We sell low-priced games through toy shops and want to add a pyramid-shaped twisty puzzle for children and for adults who like something to fiddle with.
It has four triangular faces of nine coloured triangles each; every corner layer turns, and the small tip of each corner also turns by itself.

1. Volume: 300,000 a year. Cost ex works, assembled but not boxed: 2.20 euros at most.
2. It must drop into our stock box, 110 x 95 x 90 mm inside, and weigh no more than 100 g.
3. Each coloured triangle is at least 20 mm wide, so that it reads at arm's length.
4. Tips and layers turn both ways without end and click home every 120 degrees. A layer leaves its click at a fingertip push of 1 to 3 N, 25 mm from its axis. A tip needs half a layer's torque at most, so that it turns alone.
5. We must be able to set the stiffness of each layer on the line, and an owner to reset it later with household tools, without breaking anything.
6. No rattle when held still. If a child starts a layer before the last one is quite home, the puzzle gives and recovers; it doesn't jam or shed pieces.
7. A blocked layer takes a twist of 0.1 N m. A tip stays on at a straight pull of 15 N. Nothing comes off in a fall of 850 mm onto a hard floor, corner first.
8. Sold for children over three with the small-parts warning. No small part may get loose in play.
9. No fixings on show.
10. Used indoors and kept dry.
11. We are a mid-sized toy maker: assembly benches, pad printing, ultrasonic welding, die cutting, drilling jigs and injection presses up to 150 tonnes. Our toolroom builds two-plate moulds with straight slides, but no angled core pulls. Outside suppliers cover wire forms, turned and pressed metal, fasteners, films, die castings, rubber and packaging.

---

**Size, from the colours outwards**

A coloured triangle of 20 mm needs a dark border round it, because the pieces need rounded edges and no colour should lie on a curve. The box sets the other limit: a pyramid lying in a depth of 95 mm can have cells of about 36 mm. I take cells of 34 mm. That makes a sharp edge of 102 mm, or 97.7 mm once the ridges are rounded to 1.5 mm, and leaves room for a colour 24 mm wide over its rounded corners.

A solid pyramid of that size holds 125 cm³, and in ABS it would weigh 125 x 1.05 = 131 g. So every large piece is hollow, with walls of 1.5 mm.

For the colours I weigh moulded inserts against film. Inserts wear better, but they add 36 mouldings in four colours and 36 placings. Kiss-cut PVC stickers need one die for all colours, and transfer tape lays the nine of a face in one go. At 2.20 euros the film wins.

**Six edges that nothing may fasten**

Each edge piece belongs to two layers, so it can't be fixed to either. The corner pieces, which I call centres, can turn on the four arms of a core, 109.5 degrees apart. The edges must then hook under the centres. The hooks have to slide round any of four axes, and the one surface common to all four is a sphere about the middle. The inner ends of the centres therefore form a spherical room of 13.8 mm radius. Each edge has an arched foot in it, 2 mm thick, with lips that reach 3 mm past both its sliding faces. In a turn one lip stays under the turning centre and the other runs under the standing ones.

The centres could be held by shouldered screws with a fixed running gap. But core, centre and edge at ±0.1 mm each spread that gap over 0.6 mm, so some puzzles would rattle and others bind, and the stiffness couldn't be set. I put a spring under each screw head instead. It presses the centre onto its three edges and wedges them outward until their feet bear in the room. The centre stands 1 mm off the end of its arm, so it never seats on the core.

The axis spring is 4.2 mm across, of 0.5 mm wire with 8 active coils, and fitted 2.8 mm short of its free length. It gives 81,500 x 0.5⁴ x 2.8 / (8 x 3.7³ x 8) = 4.4 N. It has 1.5 mm left before it is solid. That is the give for a badly started turn, and it is half the reach of the lips.

The screw is a standard 2.5 x 35 for plastics, without a shoulder, so its depth sets the stiffness at 1.6 N per mm. The pilot hole ends at the screw's point, so 4.4 N is the tightest setting, and a layer is eased by backing its screw out. A hole 1.2 mm deeper would allow 6.3 N, but leave only 0.3 mm of the give.

**Clicks that line up the faces**

A click on the core's arm would be compact, but its lever is 2.6 mm. At 17 mm from the axis the same torque needs 6.5 times less force, and the click acts straight between the pieces that have to line up. A 4 mm ball there reaches out to 19 mm, inside the 19.6 mm from the axis to the side of the layer. So each centre holds three sprung steel balls, one in each sliding face, and the edges have conical recesses 0.5 mm deep to the ball.

Three balls hold a layer. Their springs press with 0.69 N and the recess slopes at 32 degrees: 3 x 0.69 x tan 32° x 17 = 22 N mm before friction. With oiled faces I estimate 34 to 44 N mm, which is 1.4 to 1.8 N at 25 mm.

In mid-turn a ball is uncovered between two edges. Its mouth is 3.6 mm wide, so it stops 0.73 mm proud and stays in. Shallow ramps on the edges let it out gently and pick it up again, so that there is no second click.

**A tip that turns alone and hides the screw**

The screw sits under the tip, so the tip must come off. It snaps onto a carrier that turns in the centre. If the axis spring pressed on this carrier, tightening a layer would tighten its tip too. The centre therefore has a sleeve up through the carrier, and the spring's washer stands on that. Only the washer's rim keeps the carrier in.

One ball clicks the tip, 7.4 mm from the axis, with 0.69 N on a slope of 35 degrees: 0.69 x tan 35° x 7.4 = 3.6 N mm before friction. I estimate 6.7 to 10.3 N mm in all. A spring of 1.34 N would bring that to 20 N mm, which may be slightly more than half the torque of a slackened layer.

Three beads in the tip's walls catch under a barb round the carrier's triangular flange. They are 0.25 mm high, so that they still strip off the mould core. Beads alone suit a straight pull, but the point stands 22 mm above the flange and a knock there would lever them out. So the carrier has a boss, 9.4 mm across and 6.5 mm high, which plugs between three ribs in the tip. To reach the screw, the owner prises the tip up at its 0.4 mm gap. The carrier stays and keeps the tip's ball in.

**Moulds and bought parts**

A hollow centre or edge with works inside can't leave a mould in one piece. I split each into a visible cap and a hidden body, and run the seam through the grooves between the pieces. Both halves are black ABS, which takes a gloss and joins with solvent cement; in the edge bodies it has silicone compounded in. Core and carriers are acetal: it runs well against ABS and holds the screw's thread.

The 29 mouldings come from seven shapes, all injection moulded. Only the edge body needs slides, two straight ones, for its lips, recesses and ramps. The core's pilots point along four axes, which would take angled core pulls, so we drill them in a jig. Screws, washers and balls are bought in standard sizes; the springs are wound to order, with closed ends.

**Order of assembly**

Balls and springs go into each centre body, and the cap is cemented on. The edge caps are cemented too. The first centre goes on the core with its tip spring and ball, carrier, washer, axis spring and screw. Three edges hook under it, then come the second centre, two edges, the third centre, the last edge and the fourth centre. We set the screws to equal depth, oil the sliding faces, snap on the tips and lay the stickers last, so that every puzzle leaves solved.

**Against the brief**

- Volume: not shown. It takes 29 x 300,000 = 8.7 million mouldings a year; cavities, cycle times and hours on presses of up to 150 tonnes must be worked out.
- Cost: not costed. Mouldings, bought parts and assembly time must be priced against the 2.20 euros before release. Film, only seven moulded shapes, standard hardware and unfastened edges serve it; drilling the core, the silicone in the edge bodies, and 20 springs and 16 balls to place work against it.
- Box and mass: met, at about 98 x 85 x 80 mm and 80 g.
- Colours: met, 24 mm wide.
- Turning and clicks: endless turning and three stops are met by the geometry. The forces are to be tested. Even with a layer slackened, I estimate that its tip needs 10.3 N mm at most, under half of the layer's 22 N mm before friction. The price is a softer click in the tip.
- Stiffness: each layer can be set, from 2.5 N with the screw 1.2 mm out to 4.4 N with it right in. Nothing stops an owner from backing it out further, and at 1.5 mm out the lift equals the reach of the lips; the design needs a stop at 1.2 mm out, or a leaflet that gives this limit. That the edges stay in at the slack end is to be tested. That a tip can be prised off again and again unharmed is to be tested.
- Rattle and recovery: to be tested. With a screw right in, a layer still has its 1.5 mm of give; turns started badly with the screw at its stop must show that this is enough. With the screw 1.2 mm out a layer can lift 1.5 + 1.2 = 2.7 mm, close to the 3 mm of the lips, so the same turns must show there that no edge slips out.
- Blocked layer: to be tested; I estimate about 6 MPa in the centre body.
- Tip pull: to be tested; I estimate 55 N without friction.
- Fall: to be tested on first samples. The loosest snap has the least in hand.
- Small parts: the balls are captive; the tips and the cemented edge caps depend on the fall test.
- Fixings: met, all hidden.
- Indoor use: met with unsealed pieces and plain steel springs.

The main trade-off is that the sliding faces have no running clearance. That removes play and makes the stiffness adjustable, but the puzzle depends on its oil. Dry, a layer may need a push over the last few degrees. So the edge bodies are of an ABS with silicone compounded in; it costs more, and its dry click and its hold on the cement are to be tested. If a dry layer still stops short, it misses the click home that the brief asks for, and the layers' detent springs must be made stiffer. The long, thin mould pins for the centre cap's sleeve will also need care.

design.py (build123d, millimetres) builds the pieces and their assembly, and ends with product, the parts list, where each made piece names the folder of its shop programs. Its other words: bodies: what moves as one, the first standing still; joins: how the copies of a body hold; joints: a tree, each at 0 in the pose drawn; holds_by: the pair that keeps a setting, or hand, or load; lifted: off the floor for this move; couples: gears, screws, belts and cables; followers: pushed along until they touch; springs: their two ends; order: each copy with the way it comes from, and how far; show: about six seconds of the product at work; yearly: how many are made in a year; spec: the ratings, loads, sizes and flows of such a product.

FILE: design.py
"""Pyramid twisty puzzle: four tips, four centres and six edges round a sprung four-armed core."""
from itertools import combinations
from math import acos, cos, degrees, radians, sin, sqrt, tan

from build123d import *


# Tetrahedron. Every distance along an axis is measured from the middle of the puzzle.
CELL = 34  # side of one of the nine triangles of a face
CUT = CELL / sqrt(24)  # the plane on which a layer turns; the axis springs hold centres and edges together on it
FACE = 3 * CUT
SPREAD = degrees(acos(-1 / 3))  # between two axes
LEAN = SPREAD - 90  # of a face to an axis
RIDGE_R, BORDER_R, CENTRE_R = 1.5, 0.8, 1.5
GAP = 0.2  # running clearance
WALL, RIB, DRAFT = 1.5, 1.2, 0.6
PLAY, LEAD_IN = 0.3, 0.3  # on the diameter of a journal, and the chamfer at its end
BALL_ROOM = 1  # under a centre, where the layer balls pass
TIP_GAP = 0.4
TIP_BASE = 5 * CUT + GAP / 2
CENTRE_BOTTOM, CENTRE_TOP = CUT + BALL_ROOM, TIP_BASE - TIP_GAP
STICKER_SIDE, STICKER_R = 26, 1.3
STICKER_T = 0.2
STICKER_SHIFT = 0.5  # away from a rounded ridge

# Spherical room inside the centres, and the feet that bear on it
ROOM_R, FOOT_T, LIP, LIP_CHAMFER = 13.8, 2, 3, 0.5
FOOT_CROWN = 0.5  # a foot is rounder than the room: it bears in its middle and is 0.2 clear at its ends
FOOT_END_GAP = 0.8  # from the end of a standing foot to the lips of a turning layer
FOOT_BEVEL_AT, FOOT_BEVEL = 44, 20  # lead-in at each end: degrees from the foot's middle, and its slope
DOME_R = ROOM_R + WALL

# Caps, cemented on by their spigots
SPIGOT_D, CEMENT = 6, 0.1  # CEMENT: play on the diameter
HUB_D, HUB_END, HUB_NOSE, HUB_SPIGOT_L = 11, 14.6, 1.5, 2.6  # inside a centre
POST_TOP, POST_SPIGOT_L, SPIGOT_BORE = 26, 6, 3.8  # inside an edge
GATE_FLATS = 30  # across the top corners of an edge body, so that the gate's stub stays behind the sliding face

# Core, and the stem of a centre that turns on it
FLOAT = 1  # over the end of an arm, so that the centre seats on its three edges and never on the core
ARM_END = HUB_END - HUB_SPIGOT_L - FLOAT
JOURNAL_D, PILOT_D, PILOT_END = 5.5, 2, 4
CORING_D, CORING_TOP = 2.5, 1
STEM_D, STEM_END, SCREW_HOLE = 8.5, 6, 2.9

# Axis stack: screw for plastics 2.5 x 35, spring, washer ISO 7089 M2.5
# The screw's depth sets the resistance: 4.4 N with its point on the end of the pilot, and 1.6 N less for each mm out.
# The pilot stops it there, so that the spring always keeps 1.5 of give.
SCREW_D, SCREW_L, HEAD_D, HEAD_H, HEAD_SEAT = 2.5, 35, 4.8, 2.1, 39
WASHER_ID, WASHER_OD, WASHER_T = 2.7, 6, 0.5
AXIS_SPRING = {"wire": 0.5, "outer": 4.2, "active_coils": 8, "free_length": 9.8, "fitted_length": 7}
SPRING_SEAT = HEAD_SEAT - AXIS_SPRING["fitted_length"]
WASHER_SEAT = SPRING_SEAT - WASHER_T

# Tip carrier. The washer stands on a sleeve of the centre, so the axis spring never clamps the tip;
# only the tip's own ball holds the carrier up against the washer's rim.
SLEEVE_D, SLEEVE_FOOT = 4.8, HUB_END + 2
BUSH_D, BUSH_BORE, BUSH_END = 8.5, 6.2, SLEEVE_FOOT + PLAY
FLANGE_R, FLANGE_T, FLANGE_CORNER = 7.9, 2.5, 2  # FLANGE_R: to the middle of a side
FLANGE_TOP = TIP_BASE + FLANGE_T
# The middle of each wall of the tip springs out, and its bead snaps under the barb round the flange
BARB, BARB_AT = 0.3, TIP_BASE + 1.1
BEAD, BEAD_L = 0.25, 8  # a little lower than the barb: it strips from the mould, and the wall stays sprung against the flange
BARB_R = FLANGE_R + BARB
# The carrier's boss plugs between three ribs in the tip's corners, so that a knock on the point can't lever the beads out
BOSS_D, BOSS_H, BOSS_PLAY = 9.4, 6.5, 0.1  # BOSS_PLAY: on the diameter

# Ball detents. An orbit is measured from the axis that the ball indexes; a click is its drop into the recess.
BALL_D, POCKET_D, MOUTH_D, MOUTH_LAND = 4, 4.2, 3.6, 0.4
LAYER_ORBIT, LAYER_CLICK, LAYER_SLOPE = 17, 0.5, 32
TIP_ORBIT, TIP_CLICK, TIP_SLOPE = 7.4, 0.9, 35
RAMP_START, RAMP_TILT = 25, 9  # degrees of turn at which an edge's ramps begin, and the tilt of their ring
KEEL_L = 28.6  # an edge body ends where its ramps run out, under the corners of its cap
FINGER_END = 11.7  # the ribs that keep the layer balls in their channels
DETENT_SPRING = {"wire": 0.3, "outer": 3.6, "active_coils": 4, "free_length": 5.7, "fitted_length": 4.5}
TIP_SPRING = {"wire": 0.3, "outer": 3.6, "active_coils": 6, "free_length": 7.8, "fitted_length": 6}
DETENT_SEAT, TIP_SEAT = (sqrt((BALL_D / 2) ** 2 - (s["outer"] / 2 - s["wire"]) ** 2) for s in (DETENT_SPRING, TIP_SPRING))
DETENT_L = DETENT_SEAT + DETENT_SPRING["fitted_length"]  # from a ball's middle to the far end of its spring
TIP_DETENT_L = TIP_SEAT + TIP_SPRING["fitted_length"]
LAYER_BALL = CUT + LAYER_CLICK - BALL_D / 2
TIP_BALL = TIP_BASE + TIP_CLICK - BALL_D / 2
BALL_OUT = CUT - MOUTH_LAND - sqrt(BALL_D ** 2 - MOUTH_D ** 2) / 2 - LAYER_BALL  # until the mouth stops a layer ball

# The four axes, each along its own z, with x toward a neighbour. An edge lies between the first two.
AXES = [Location(), *[Rot(0, 0, turn) * Rot(0, SPREAD, 0) * Rot(0, 0, 180) for turn in (0, 120, 240)]]
SIDES = [Plane(axis) for axis in AXES[1:]]
EDGE_TILT = Rot(0, SPREAD / 2, 0)
EDGE_AXES = [Plane(EDGE_TILT.inverse() * axis) for axis in AXES]
BASE = (Align.CENTER, Align.CENTER, Align.MIN)


def block(*planes):
    """A block trimmed to what lies behind all the planes."""
    with BuildPart() as stock:
        Box(6 * CELL, 6 * CELL, 6 * CELL)
        for plane in planes:
            split(bisect_by=plane, keep=Keep.BOTTOM)
    return stock.part


def above(height, plane=Plane.XY):
    return (-plane).offset(-height)


def below(height, plane=Plane.XY):
    return plane.offset(height)


def tip_cell(inset=0):
    return block(above(TIP_BASE), *[above(inset - FACE, side) for side in SIDES])


def centre_cell(inset=0):
    return block(above(CENTRE_BOTTOM + inset), below(CENTRE_TOP - inset),
                 *[above(inset - FACE, side) for side in SIDES], *[below(CUT - inset, side) for side in SIDES])


def edge_cell(inset=0):
    return block(*[above(CUT + inset, axis) for axis in EDGE_AXES[:2]],
                 *[above(inset - FACE, axis) for axis in EDGE_AXES[2:]])


def cap_side(middle, ways, low, high):
    # All above the zigzag seam of cap and body: a mitre in the grooves between the pieces
    with BuildPart() as side:
        add(block(above(high)))
        for pair in ways:
            add(block(above(low), *[Plane((0, 0, middle), z_dir=-way) for way in pair]))
    return side.part


def centre_cap_side():
    corners = [side.z_dir + Vector(0, 0, 1) for side in SIDES]
    return cap_side(FACE, combinations(corners, 2), CENTRE_BOTTOM + CENTRE_R, CENTRE_TOP - CENTRE_R)


def edge_cap_side():
    ways = [[own.z_dir - other.z_dir for own in EDGE_AXES[:2]] for other in EDGE_AXES[2:]]
    low, high = (CUT + BORDER_R) * sqrt(3), (FACE - RIDGE_R) * sqrt(3) + RIDGE_R - BORDER_R
    return cap_side(2 * CUT * sqrt(3), ways, low, high)


def centre_blank():
    with BuildPart() as blank:
        add(centre_cell())
        fillet(blank.edges(), CENTRE_R)
    return blank.part


def edge_blank():
    with BuildPart() as blank:
        add(edge_cell())
        fillet(blank.edges().sort_by(Axis.Z)[-1], RIDGE_R)
        fillet([edge for face in blank.faces() if face.normal_at().Z < 0 for edge in face.edges()], BORDER_R)
    return blank.part


def recess(click, slope):
    """Conical seat of a detent ball, sunk along z."""
    slope, depth = radians(slope), click + GAP / 2
    rim = (BALL_D / 2 / cos(slope) - BALL_D / 2 + click) / tan(slope)
    with BuildPart() as seat:
        Cone(rim, rim - depth / tan(slope), depth, align=BASE)
    return seat.part


def triangle(inradius, corner):
    with BuildSketch() as outline:
        RegularPolygon(inradius, 3, major_radius=False)
        fillet(outline.vertices(), corner)
    return outline.sketch


def make_tip():
    rebate_r, crest = BARB_R + GAP / 2, BARB_AT - BARB
    with BuildPart() as hollow:
        add(tip_cell(WALL))
        fillet(hollow.edges().group_by(Axis.Z)[-1], RIDGE_R / 2)
        split(bisect_by=Plane.XY.offset(FLANGE_TOP))
        with BuildSketch(Plane.XY.offset(FLANGE_TOP)):  # ribs round the carrier's boss
            with PolarLocations((BOSS_D + BOSS_PLAY) / 2, 3):
                Rectangle(FACE, RIB - GAP, align=(Align.MIN, Align.CENTER))
        extrude(amount=CELL / 2, taper=-DRAFT, mode=Mode.SUBTRACT)
    with BuildPart() as tip:
        add(tip_cell())
        fillet(tip.edges().group_by(Axis.Z)[-1], RIDGE_R)
        fillet(tip.faces().sort_by(Axis.Z)[0].edges(), BORDER_R)
        add(hollow.part, mode=Mode.SUBTRACT)
        with BuildSketch(Plane.XY.offset(BARB_AT)) as rebate:  # seats and keys the tip on the carrier's flange
            add(triangle(rebate_r, FLANGE_CORNER - GAP))
        extrude(amount=FLANGE_TOP - BARB_AT, taper=LEAN, mode=Mode.SUBTRACT)
        extrude(rebate.sketch, amount=CENTRE_TOP - BARB_AT, mode=Mode.SUBTRACT)
        with BuildSketch(*[Plane(Rot(0, 0, turn) * Plane.XZ.location) for turn in (60, 180, 300)]):  # beads, with a catch of 45 degrees
            Polygon((FLANGE_R + BEAD, FLANGE_TOP), (FLANGE_R + BEAD, crest + BEAD), (FLANGE_R, crest), (FLANGE_R, crest - GAP),
                    (rebate_r, TIP_BASE), (rebate_r + GAP, FLANGE_TOP), align=None)
        extrude(amount=BEAD_L / 2, both=True)
    return tip.part


def make_carrier():
    with BuildPart() as carrier:
        with BuildSketch(Plane.XY.offset(BARB_AT)) as barb:  # its tapered sides lead the tip's beads on
            add(triangle(BARB_R, FLANGE_CORNER))
        extrude(amount=FLANGE_TOP - BARB_AT, taper=LEAN)
        extrude(barb.sketch, amount=-BARB, taper=45)
        extrude(carrier.faces().sort_by(Axis.Z)[0], amount=BARB_AT - BARB - TIP_BASE)
        with BuildSketch(Plane.XY.offset(BUSH_END)):  # bush that turns in the centre
            Circle((BUSH_D - PLAY) / 2)
        extrude(amount=TIP_BASE - BUSH_END, taper=-DRAFT)
        chamfer(carrier.faces().sort_by(Axis.Z)[0].edges(), LEAD_IN)
        with Locations((0, 0, FLANGE_TOP)):  # boss that steadies the tip
            Cone(BOSS_D / 2, BOSS_D / 2 - BOSS_H * tan(radians(DRAFT)), BOSS_H, align=BASE)
        chamfer(carrier.faces().sort_by(Axis.Z)[-1].edges(), LEAD_IN)
        with BuildSketch(Plane.XY.offset(WASHER_SEAT)):  # well for washer, spring and screw head
            Circle(BUSH_BORE / 2)
        extrude(amount=FLANGE_TOP + BOSS_H - WASHER_SEAT, taper=-DRAFT, mode=Mode.SUBTRACT)
        with BuildSketch(Plane.XY.offset(WASHER_SEAT)):  # bore round the centre's sleeve
            Circle((SLEEVE_D + GAP) / 2)
        extrude(amount=BUSH_END - WASHER_SEAT, taper=-DRAFT, mode=Mode.SUBTRACT)
        with Locations((0, 0, TIP_BASE)), PolarLocations(TIP_ORBIT, 3):
            add(recess(TIP_CLICK, TIP_SLOPE), mode=Mode.SUBTRACT)
    return carrier.part


def make_centre_cap():
    ceiling, pocket_floor, rib_end = CENTRE_TOP - WALL, TIP_BALL - TIP_DETENT_L, HUB_END + HUB_NOSE
    with BuildPart() as ribs:
        with BuildSketch(Plane.XY.offset(rib_end)):  # they back the outer faces against a hand's grip
            with PolarLocations(FACE / 2, 3, start_angle=60):
                Rectangle(FACE, RIB - GAP)
        extrude(amount=ceiling - rib_end, taper=-DRAFT)
        add(centre_cell(WALL), mode=Mode.INTERSECT)
        with BuildSketch(Plane.XY.offset(rib_end)):  # fingers that roof the ball channels
            with PolarLocations(FINGER_END / 2, 3):
                Rectangle(FINGER_END, RIB - GAP)
        extrude(amount=ceiling - rib_end, taper=-DRAFT)
    with BuildPart() as hub:
        with BuildSketch(Plane.XY.offset(HUB_END)):
            Circle(HUB_D / 2)
        extrude(amount=ceiling - HUB_END, taper=-DRAFT)
        chamfer(hub.faces().sort_by(Axis.Z)[0].edges(), HUB_NOSE)  # the nose gets behind the layer springs at their free length
        with BuildSketch(Plane.XY.offset(HUB_END)):  # spigot
            Circle((SPIGOT_D - CEMENT) / 2)
        extrude(amount=-HUB_SPIGOT_L)
        chamfer(hub.faces().sort_by(Axis.Z)[0].edges(), LEAD_IN)
        add(ribs.part)
        # sloping seats, which compress the layer springs as the cap closes
        with BuildSketch(*[side.offset(LAYER_BALL - DETENT_L) for side in SIDES]):
            with Locations((LAYER_ORBIT + POCKET_D / 2, 0)):
                Rectangle(2 * POCKET_D, HUB_D, align=(Align.MAX, Align.CENTER))
        extrude(amount=DETENT_L + BALL_D / 2, mode=Mode.SUBTRACT)
    with BuildPart() as cap:
        add(centre_blank())
        add(centre_cell(WALL), mode=Mode.SUBTRACT)
        add(centre_cap_side(), mode=Mode.INTERSECT)
        add(hub.part)
        with BuildSketch(Plane.XY.offset(pocket_floor - RIB)):  # boss round the tip detent
            with Locations((TIP_ORBIT, 0)):
                Circle(POCKET_D / 2 + RIB)
        extrude(amount=ceiling - pocket_floor + RIB, taper=-DRAFT)
        for floor, x, bore in (pocket_floor, TIP_ORBIT, POCKET_D), (SLEEVE_FOOT, 0, BUSH_D):  # tip detent pocket, bearing for the carrier
            with BuildSketch(Plane.XY.offset(floor)), Locations((x, 0)):
                Circle(bore / 2)
            extrude(amount=CENTRE_TOP - floor, taper=-DRAFT, mode=Mode.SUBTRACT)
        with BuildSketch(Plane.XY.offset(WASHER_SEAT)):  # sleeve under the washer
            Circle(SLEEVE_D / 2)
        extrude(amount=SLEEVE_FOOT - WASHER_SEAT, taper=-DRAFT)
        with BuildSketch(Plane.XY.offset(WASHER_SEAT)):  # the screw passes through sleeve and spigot
            Circle(SCREW_HOLE / 2)
        extrude(amount=ARM_END - WASHER_SEAT, taper=-DRAFT, mode=Mode.SUBTRACT)
    return cap.part


def make_centre_body():
    back = LAYER_BALL - DETENT_L - BALL_D / 2  # room for the spring at its free length
    with BuildPart() as channel:  # one ball channel, along the neighbouring axis, open toward the cap
        with BuildSketch(Plane.XY.offset(back)), Locations((LAYER_ORBIT, 0)):
            Circle(POCKET_D / 2)
            Rectangle(POCKET_D / 2, POCKET_D, align=(Align.MIN, Align.CENTER))
        extrude(amount=CUT - MOUTH_LAND - back)
        extrude(channel.faces().sort_by(Axis.X)[-1], amount=BALL_D, dir=Vector(0, 0, 1).rotate(Axis.Y, SPREAD - 2 * DRAFT))
        with BuildSketch(Plane.XY.offset(back)), Locations((LAYER_ORBIT, 0)):  # the mouth is narrower than the ball
            Circle(MOUTH_D / 2)
            Rectangle(MOUTH_D, MOUTH_D, align=(Align.MIN, Align.CENTER))
        extrude(amount=CUT + GAP - back)
    with BuildPart() as inside:
        with BuildSketch(*[side.offset(CUT - WALL) for side in SIDES]):  # cheeks of the channels
            with Locations((LAYER_ORBIT + BALL_D / 4, 0)):
                Trapezoid(POCKET_D + 2 * WALL, 2 * BALL_D, 90 - 2 * DRAFT, rotation=-90, align=(Align.CENTER, Align.MAX))
        extrude(amount=WALL - CUT)
        Cylinder(HUB_D / 2 + 2 * GAP, 2 * CENTRE_TOP, mode=Mode.SUBTRACT)
        Sphere(DOME_R, rotation=(0, 0, 60))
        with Locations((0, 0, HUB_END)):  # land for the cap's hub
            Cylinder(HUB_D / 2, WALL, align=BASE, mode=Mode.SUBTRACT)
        add(centre_cell(WALL), mode=Mode.INTERSECT)
    with BuildPart() as stem:
        with BuildSketch(Plane.XY.offset(STEM_END)):
            Circle(STEM_D / 2)
        extrude(amount=ROOM_R - STEM_END, taper=-DRAFT)
        with BuildSketch(Plane.XY.offset(STEM_END)):  # bearing on the core's arm, open right through
            Circle(JOURNAL_D / 2 + (ARM_END - STEM_END) * tan(radians(DRAFT)))
        extrude(amount=ROOM_R, taper=DRAFT, mode=Mode.SUBTRACT)
        with Locations((0, 0, STEM_END)):  # lead-in
            Cone(JOURNAL_D / 2 + 2 * LEAD_IN, JOURNAL_D / 2, 2 * LEAD_IN, align=BASE, mode=Mode.SUBTRACT)
    with BuildPart() as body:
        add(centre_blank())
        add(centre_cell(WALL), mode=Mode.SUBTRACT)
        add(centre_cap_side(), mode=Mode.SUBTRACT)
        add(inside.part)
        Sphere(ROOM_R, rotation=(0, 0, 60), mode=Mode.SUBTRACT)
        add(stem.part)
        with Locations((0, 0, HUB_END)):  # socket for the cap's spigot
            Hole(SPIGOT_D / 2, HUB_SPIGOT_L + GAP)
        with Locations(*AXES[1:]):
            add(channel.part, mode=Mode.SUBTRACT)
    return body.part


def make_edge_cap():
    with BuildPart() as spigot:
        with BuildSketch(Plane.XY.offset(POST_TOP - POST_SPIGOT_L)):
            Circle((SPIGOT_D - CEMENT) / 2)
        extrude(amount=CELL / 2, taper=-DRAFT)
        chamfer(spigot.edges().sort_by(Axis.Z)[0], LEAD_IN)
        with BuildSketch(Plane.XY.offset(POST_TOP - POST_SPIGOT_L).rotated((0, 0, 90))):
            Circle(SPIGOT_BORE / 2)
        extrude(amount=CELL / 2, taper=DRAFT, mode=Mode.SUBTRACT)
        add(edge_cell(WALL), mode=Mode.INTERSECT)
    with BuildPart() as cap:
        add(edge_blank())
        add(edge_cell(WALL), mode=Mode.SUBTRACT)
        add(edge_cap_side(), mode=Mode.INTERSECT)
        add(spigot.part)
    return cap.part


def make_edge_body():
    lip = CUT - LIP
    lip_r = sqrt(ROOM_R ** 2 - lip ** 2) - LIP_CHAMFER
    with BuildPart() as foot:  # its chamfered lips overhang both sliding faces; its ends let the lips of a turning layer pass
        with Locations((0, 0, FOOT_CROWN)):
            Sphere(ROOM_R - FOOT_CROWN, rotation=(0, 90, 0))
        for axis in EDGE_AXES[:2]:
            with Locations(axis.offset(lip)):
                Cone(lip_r, lip_r + ROOM_R, ROOM_R, align=BASE, rotation=(0, 0, 180), mode=Mode.INTERSECT)
        for axis in EDGE_AXES[2:]:
            split(bisect_by=axis.offset(lip - FOOT_END_GAP), keep=Keep.BOTTOM)
        for way in 1, -1:
            bevel = Plane(Rot(way * (FOOT_BEVEL_AT + FOOT_BEVEL), 0, 0))
            split(bisect_by=bevel.offset((ROOM_R - GAP) * cos(radians(FOOT_BEVEL))), keep=Keep.BOTTOM)
    with BuildPart() as post:  # socket for the cap's spigot
        with BuildSketch(Plane.XY.offset(POST_TOP)):
            Circle(SPIGOT_D / 2 + RIB)
        extrude(amount=-CELL / 2, taper=-DRAFT)
        with BuildSketch(Plane.XY.offset(POST_TOP)):
            Circle(SPIGOT_D / 2 + POST_SPIGOT_L * tan(radians(DRAFT)))
        extrude(amount=-CELL / 2, taper=DRAFT, mode=Mode.SUBTRACT)
        add(edge_cell(WALL), mode=Mode.INTERSECT)
    with BuildPart() as ramps:  # they ease a layer ball out onto its mouth at one hidden corner, and pick it up at the other
        with Locations((0, 0, LAYER_ORBIT * sin(radians(RAMP_TILT)) * cos(radians(RAMP_START)) - POCKET_D / 2)):
            Torus(LAYER_ORBIT, POCKET_D / 2, rotation=(0, RAMP_TILT, 180))
    with BuildPart() as body:
        add(edge_blank())
        add(edge_cell(WALL), mode=Mode.SUBTRACT)
        add(edge_cap_side(), mode=Mode.SUBTRACT)
        with Locations(*[axis.offset(CUT) for axis in EDGE_AXES[:2]]):
            add(ramps.part, mode=Mode.SUBTRACT)
            with Locations((LAYER_ORBIT, 0)):
                add(recess(LAYER_CLICK, LAYER_SLOPE), mode=Mode.SUBTRACT)
        Box(GATE_FLATS, KEEL_L, 3 * CELL, mode=Mode.INTERSECT)
        add([foot.part, post.part])
        Sphere(ROOM_R - FOOT_T, rotation=(0, 90, 0), mode=Mode.SUBTRACT)
    return body.part


def make_core():
    with BuildPart() as core:
        with BuildSketch(*[Plane(axis).offset(ARM_END) for axis in AXES]):
            Circle((JOURNAL_D - PLAY) / 2)
        extrude(amount=-ARM_END, taper=-DRAFT)
        with Locations(*AXES), Locations((0, 0, ARM_END)):  # pilots, 0.8 of the screw; drilled for want of angled core pins
            CounterSinkHole(PILOT_D / 2, SCREW_HOLE / 2, ARM_END - PILOT_END, counter_sink_angle=90)
        with BuildSketch(Plane.XY.offset(CORING_TOP)):  # cores out the hub
            Circle(CORING_D / 2)
        extrude(amount=-ARM_END, taper=-2 * DRAFT, mode=Mode.SUBTRACT)
    return core.part


def make_sticker():
    with BuildPart() as sticker:
        with BuildSketch():
            add(triangle(STICKER_SIDE / sqrt(12), STICKER_R))
        extrude(amount=STICKER_T)
    return sticker.part


def ring(outer, bore, length):
    with BuildPart() as tube:
        Cylinder(outer / 2, length, align=BASE)
        Hole(bore / 2)
    return tube.part


def make_spring(sizes):
    return ring(sizes["outer"], sizes["outer"] - 2 * sizes["wire"], sizes["fitted_length"])


def make_axis_spring():
    return make_spring(AXIS_SPRING)


def make_detent_spring():
    return make_spring(DETENT_SPRING)


def make_tip_spring():
    return make_spring(TIP_SPRING)


def make_washer():
    return ring(WASHER_OD, WASHER_ID, WASHER_T)


def make_screw():
    with BuildPart() as screw:
        Cylinder(HEAD_D / 2, HEAD_H, align=BASE)
        fillet(screw.edges().sort_by(Axis.Z)[-1], HEAD_H / 2)
        with BuildSketch(Plane.XY.offset(HEAD_H)):  # cross recess
            Rectangle(SCREW_D, SCREW_D / 4)
            Rectangle(SCREW_D / 4, SCREW_D)
        extrude(amount=-HEAD_H / 2, mode=Mode.SUBTRACT)
        with BuildSketch():
            Circle(SCREW_D / 2)
        extrude(amount=-SCREW_L)
        chamfer(screw.edges().sort_by(Axis.Z)[0], SCREW_D / 3)
    return screw.part


def make_ball():
    with BuildPart() as ball:
        Sphere(BALL_D / 2)
    return ball.part


# Places. The puzzle stands on one face, with a corner to the front. Corners are numbered 1 (top) to 4.
MIDDLE = Vector(0, 0, FACE + STICKER_T)

CORNERS = {n: Pos(MIDDLE) * Rot(0, 0, -90) * axis for n, axis in enumerate(AXES, 1)}
WAY = {n: Plane(place).z_dir for n, place in CORNERS.items()}
PAIRS = dict(enumerate(combinations(CORNERS, 2), 1))  # the two corners that each edge lies between
EDGE_AT = {pair: n for n, pair in PAIRS.items()}
COLOURS = {1: "Yellow", 2: "Green", 3: "Blue", 4: "Red"}  # of the face opposite each corner


def frame(z, x):
    """Along the axis of corner z, with x toward corner x."""
    return Plane(MIDDLE, x_dir=WAY[x] + WAY[z] / 3, z_dir=WAY[z]).location

def stickers(face):
    """Place of each sticker on the face opposite that corner, with the copy and the body that carry it."""
    pitch, found = CELL / sqrt(3), []
    for n in sorted(CORNERS.keys() - {face}):
        place = frame(face, n) * Rot(180, 0, 0) * Pos(0, 0, FACE)
        edge = EDGE_AT[tuple(sorted(CORNERS.keys() - {face, n}))]
        found += [(place * Pos(2 * pitch - STICKER_SHIFT, 0), f"Tip-{n}", f"tip {n}"),
                  (place * Pos(pitch, 0) * Rot(0, 0, 180), f"Centre cap-{n}", f"layer {n}"),
                  (place * Pos(STICKER_SHIFT - pitch, 0), f"Edge cap-{edge}", f"edge {edge}")]
    return found


EDGES = {n: frame(a, b) * EDGE_TILT for n, (a, b) in PAIRS.items()}
# Layer detents: the corner whose centre holds it, the corner whose layer it indexes, the ball's place
DETENTS = dict(enumerate([(a, b, frame(b, a) * Pos(LAYER_ORBIT, 0, LAYER_BALL)) for a in CORNERS for b in CORNERS if a != b], 1))
DETENT_AT = {(a, b): k for k, (a, b, _) in DETENTS.items()}
# Tip detents: the ball's number and its place
TIP_DETENTS = {n: (len(DETENTS) + n, place * Pos(TIP_ORBIT, 0, TIP_BALL)) for n, place in CORNERS.items()}

if __name__ == "__main__":
    core, centre_body, centre_cap = make_core(), make_centre_body(), make_centre_cap()
    edge_body, edge_cap, carrier, tip = make_edge_body(), make_edge_cap(), make_carrier(), make_tip()
    screw, washer, axis_spring = make_screw(), make_washer(), make_axis_spring()
    ball, detent_spring, tip_spring, sticker = make_ball(), make_detent_spring(), make_tip_spring(), make_sticker()
    assembly = Compound(children=[
        CORNERS[1] * core,  # Core-1
        *[place * centre_body for place in CORNERS.values()],  # Centre body
        *[place * centre_cap for place in CORNERS.values()],  # Centre cap
        *[place * edge_body for place in EDGES.values()],  # Edge body
        *[place * edge_cap for place in EDGES.values()],  # Edge cap
        *[place * carrier for place in CORNERS.values()],  # Carrier
        *[place * tip for place in CORNERS.values()],  # Tip
        *[place * Pos(0, 0, WASHER_SEAT) * washer for place in CORNERS.values()],  # Washer
        *[place * Pos(0, 0, SPRING_SEAT) * axis_spring for place in CORNERS.values()],  # Axis spring
        *[place * Pos(0, 0, HEAD_SEAT) * screw for place in CORNERS.values()],  # Screw
        *[place * ball for _, _, place in DETENTS.values()],  # Ball
        *[place * Pos(0, 0, -DETENT_L) * detent_spring for _, _, place in DETENTS.values()],  # Detent spring
        *[place * ball for _, place in TIP_DETENTS.values()],  # Ball
        *[place * Pos(0, 0, -TIP_DETENT_L) * tip_spring for _, place in TIP_DETENTS.values()],  # Tip spring
        *[place * sticker for place, _, _ in stickers(1)],  # Yellow sticker
        *[place * sticker for place, _, _ in stickers(2)],  # Green sticker
        *[place * sticker for place, _, _ in stickers(3)],  # Blue sticker
        *[place * sticker for place, _, _ in stickers(4)],  # Red sticker
    ])


def along(place, z):
    return (place * Pos(0, 0, z)).position


def edge_between(a, b):
    return EDGE_AT[min(a, b), max(a, b)]


def ball_track(b):
    """The three edges of layer b. Between two of them, from ramp to ramp, a ball rests in its mouth."""
    return [f"Edge body-{n}" for n, pair in PAIRS.items() if b in pair]


def centre_steps(n):
    """Build centre n aside, set it on the core and screw its stack down."""
    steps = [{"put": [f"Centre body-{n}"]}]
    for k, (a, b, _) in DETENTS.items():
        if a == n:
            steps += [{"put": [f"Ball-{k}"], "path": [-WAY[b] * BALL_D, WAY[n] * CELL]},
                      {"put": [f"Detent spring-{k}"], "path": [-WAY[b], WAY[n] * CELL]}]
    steps.append({"put": [f"Centre cap-{n}"], "from": WAY[n], "travel": CELL})
    stack = [f"@centre {n}", f"Tip spring-{n}", f"Ball-{TIP_DETENTS[n][0]}", f"Carrier-{n}", f"Washer-{n}", f"Axis spring-{n}", f"Screw-{n}"]
    return [{"group": f"centre {n}", "steps": steps}, *[{"put": [copy], "from": WAY[n], "travel": 45} for copy in stack]]


def edge_steps(a, b):
    """Close an edge and hook its foot under centre a, before centre b is there."""
    n, out = edge_between(a, b), (WAY[a] + WAY[b]).normalized()
    return [{"group": f"edge {n}", "steps": [{"put": [f"Edge body-{n}"]}, {"put": [f"Edge cap-{n}"], "from": out, "travel": CELL}]},
            {"put": [f"@edge {n}"], "path": [(WAY[b] - WAY[a]) * LIP, WAY[b] * CELL]}]


STICKERS = [(f"{colour} sticker-{k}", host, body, face)
            for face, colour in COLOURS.items() for k, (_, host, body) in enumerate(stickers(face), 1)]
bodies = {
    "core": ["Core-1"],
    **{f"layer {n}": [f"Centre body-{n}", f"Centre cap-{n}", f"Washer-{n}", f"Tip spring-{n}"] for n in CORNERS},
    **{f"tip {n}": [f"Tip-{n}", f"Carrier-{n}"] for n in CORNERS},
    **{f"edge {n}": [f"Edge body-{n}", f"Edge cap-{n}"] for n in EDGES},
    **{f"ball {k}": [f"Ball-{k}"] for k in DETENTS},
    **{f"ball {k}": [f"Ball-{k}"] for k, _ in TIP_DETENTS.values()},
}
for copy, _, body, _ in STICKERS:
    bodies[body].append(copy)
for k, (a, _, _) in DETENTS.items():
    bodies[f"layer {a}"].append(f"Detent spring-{k}")

# Springs go in at their free length, and balls give way as edges and centres pass; both are put as they finally sit
order = [{"put": ["Core-1"]}]
for a in CORNERS:
    order += centre_steps(a)
    order += [step for b in CORNERS if b > a for step in edge_steps(a, b)]
order += [{"put": [f"Tip-{n}"], "from": WAY[n], "travel": 20} for n in CORNERS]
order += [{"put": [copy for copy, _, _, on in STICKERS if on == face], "from": -WAY[face], "travel": 10} for face in COLOURS]

BLACK = {"material": "ABS", "finish": "black plastic"}
FILM = {"folder": "sticker", "material": "PVC"}
product = {
    "name": "Pyramid twisty puzzle",
    "yearly": 300000,
    "pieces": {  # the silicone oil on the sliding faces and the stickers' adhesive are no pieces
        "Core": {"folder": "core", "material": "acetal (POM)", "finish": "white plastic"},
        "Centre body": {"folder": "centre_body", **BLACK},
        "Centre cap": {"folder": "centre_cap", **BLACK},
        "Edge body": {"folder": "edge_body", **BLACK, "material": "ABS with silicone"},
        "Edge cap": {"folder": "edge_cap", **BLACK},
        "Carrier": {"folder": "carrier", "material": "acetal (POM)", "finish": "black plastic"},
        "Tip": {"folder": "tip", **BLACK},
        "Axis spring": {"folder": "axis_spring", "material": "spring steel", "finish": "steel"},
        "Detent spring": {"folder": "detent_spring", "material": "spring steel", "finish": "steel"},
        "Tip spring": {"folder": "tip_spring", "material": "spring steel", "finish": "steel"},
        "Yellow sticker": {**FILM, "finish": "#ffd800 plastic"},
        "Green sticker": {**FILM, "finish": "#12b040 plastic"},
        "Blue sticker": {**FILM, "finish": "#0570f0 plastic"},
        "Red sticker": {**FILM, "finish": "#fa1e1e plastic"},
        "Screw": {"bought": "TAPPING 2.5x35"},
        "Washer": {"bought": "ISO7089 M2.5"},
        "Ball": {"bought": "BALL 4"},
    },
    "bodies": bodies,
    "joins": [  # the caps are solvent-cemented; a tip is prised off to reach its screw
        *[[f"Centre cap-{n}", f"Centre body-{n}", "glue"] for n in CORNERS],
        *[[f"Tip-{n}", f"Carrier-{n}", "snap"] for n in CORNERS],
        *[[f"Edge cap-{n}", f"Edge body-{n}", "glue"] for n in EDGES],
        *[[copy, host, "glue"] for copy, host, _, _ in STICKERS],
    ],
    "joints": [
        # A centre can also lift 1.5 along its axis against its spring; only its turn is a joint
        # Three balls hold each layer; one of them is named
        *[{"name": f"layer {n}", "type": "hinge", "on": "core", "moves": f"layer {n}", "at": MIDDLE, "axis": WAY[n], "lifted": n > 1,
           "holds_by": [f"Ball-{DETENT_AT[n % 4 + 1, n]}", f"Edge body-{edge_between(n % 4 + 1, n)}"]} for n in CORNERS],
        *[{"name": f"tip {n}", "type": "hinge", "on": f"layer {n}", "moves": f"tip {n}", "at": along(place, CENTRE_TOP), "axis": WAY[n],
           "lifted": n > 1, "holds_by": [f"Ball-{TIP_DETENTS[n][0]}", f"Carrier-{n}"]} for n, place in CORNERS.items()],
        # An edge goes with whichever layer turns, and so reaches all six places. Here it rides with its first
        # centre and is driven by its second, which holds for one layer at a time from the solved state
        *[{"name": f"edge {n}", "type": "hinge", "on": f"layer {a}", "moves": f"edge {n}", "at": MIDDLE, "axis": WAY[b]}
          for n, (a, b) in PAIRS.items()],
        # Outward the mouth or the flange stops a ball; inward only its spring does, far beyond this range
        *[{"name": f"ball {k}", "type": "slide", "on": f"layer {a}", "moves": f"ball {k}", "at": place.position, "axis": WAY[b],
           "range": [-1, BALL_OUT]} for k, (a, b, place) in DETENTS.items()],
        *[{"name": f"ball {k}", "type": "slide", "on": f"layer {n}", "moves": f"ball {k}", "at": place.position, "axis": WAY[n],
           "range": [-1, 0]} for n, (k, place) in TIP_DETENTS.items()],
    ],
    # A centre's flat sliding face is seated on the edge and takes it round like a dog, without backlash
    "couples": [{"follows": f"edge {n}", "drive": f"layer {b}", "ratio": 1, "between": [f"Edge body-{n}", f"Centre body-{b}"]}
                for n, (a, b) in PAIRS.items()],
    "followers": [
        *[{"joint": f"ball {k}", "between": [f"Ball-{k}", *ball_track(b)], "toward": 1} for k, (_, b, _) in DETENTS.items()],
        *[{"joint": f"ball {k}", "between": [f"Ball-{k}", f"Carrier-{n}"], "toward": 1} for n, (k, _) in TIP_DETENTS.items()],
    ],
    "springs": [
        *[{"copy": f"Axis spring-{n}", "from": [f"layer {n}", along(place, SPRING_SEAT)], "to": ["core", along(place, HEAD_SEAT)]}
          for n, place in CORNERS.items()],
        *[{"copy": f"Detent spring-{k}", "from": [f"layer {a}", along(place, -DETENT_L)], "to": [f"ball {k}", along(place, -DETENT_SEAT)]}
          for k, (a, _, place) in DETENTS.items()],
        *[{"copy": f"Tip spring-{n}", "from": [f"layer {n}", along(place, -TIP_DETENT_L)], "to": [f"ball {k}", along(place, -TIP_SEAT)]}
          for n, (k, place) in TIP_DETENTS.items()],
    ],
    "order": order,
    "spec": {"size": [98, 85, 80], "grams": 80,
             "loads": [{"on": "Tip-1", "newtons": 15, "way": [0, 0, 1]}, {"joint": "layer 1", "newton_metres": 0.1}]},
    "show": [
        {"move": {"layer 1": 120}, "seconds": 1},
        {"move": {"tip 1": 240}, "seconds": 1.8},
        {"move": {"layer 1": 0}, "seconds": 0.8},
        {"move": {"tip 3": -120}, "seconds": 1.2},
        {"move": {"layer 2": 120}, "seconds": 1},
    ],
}
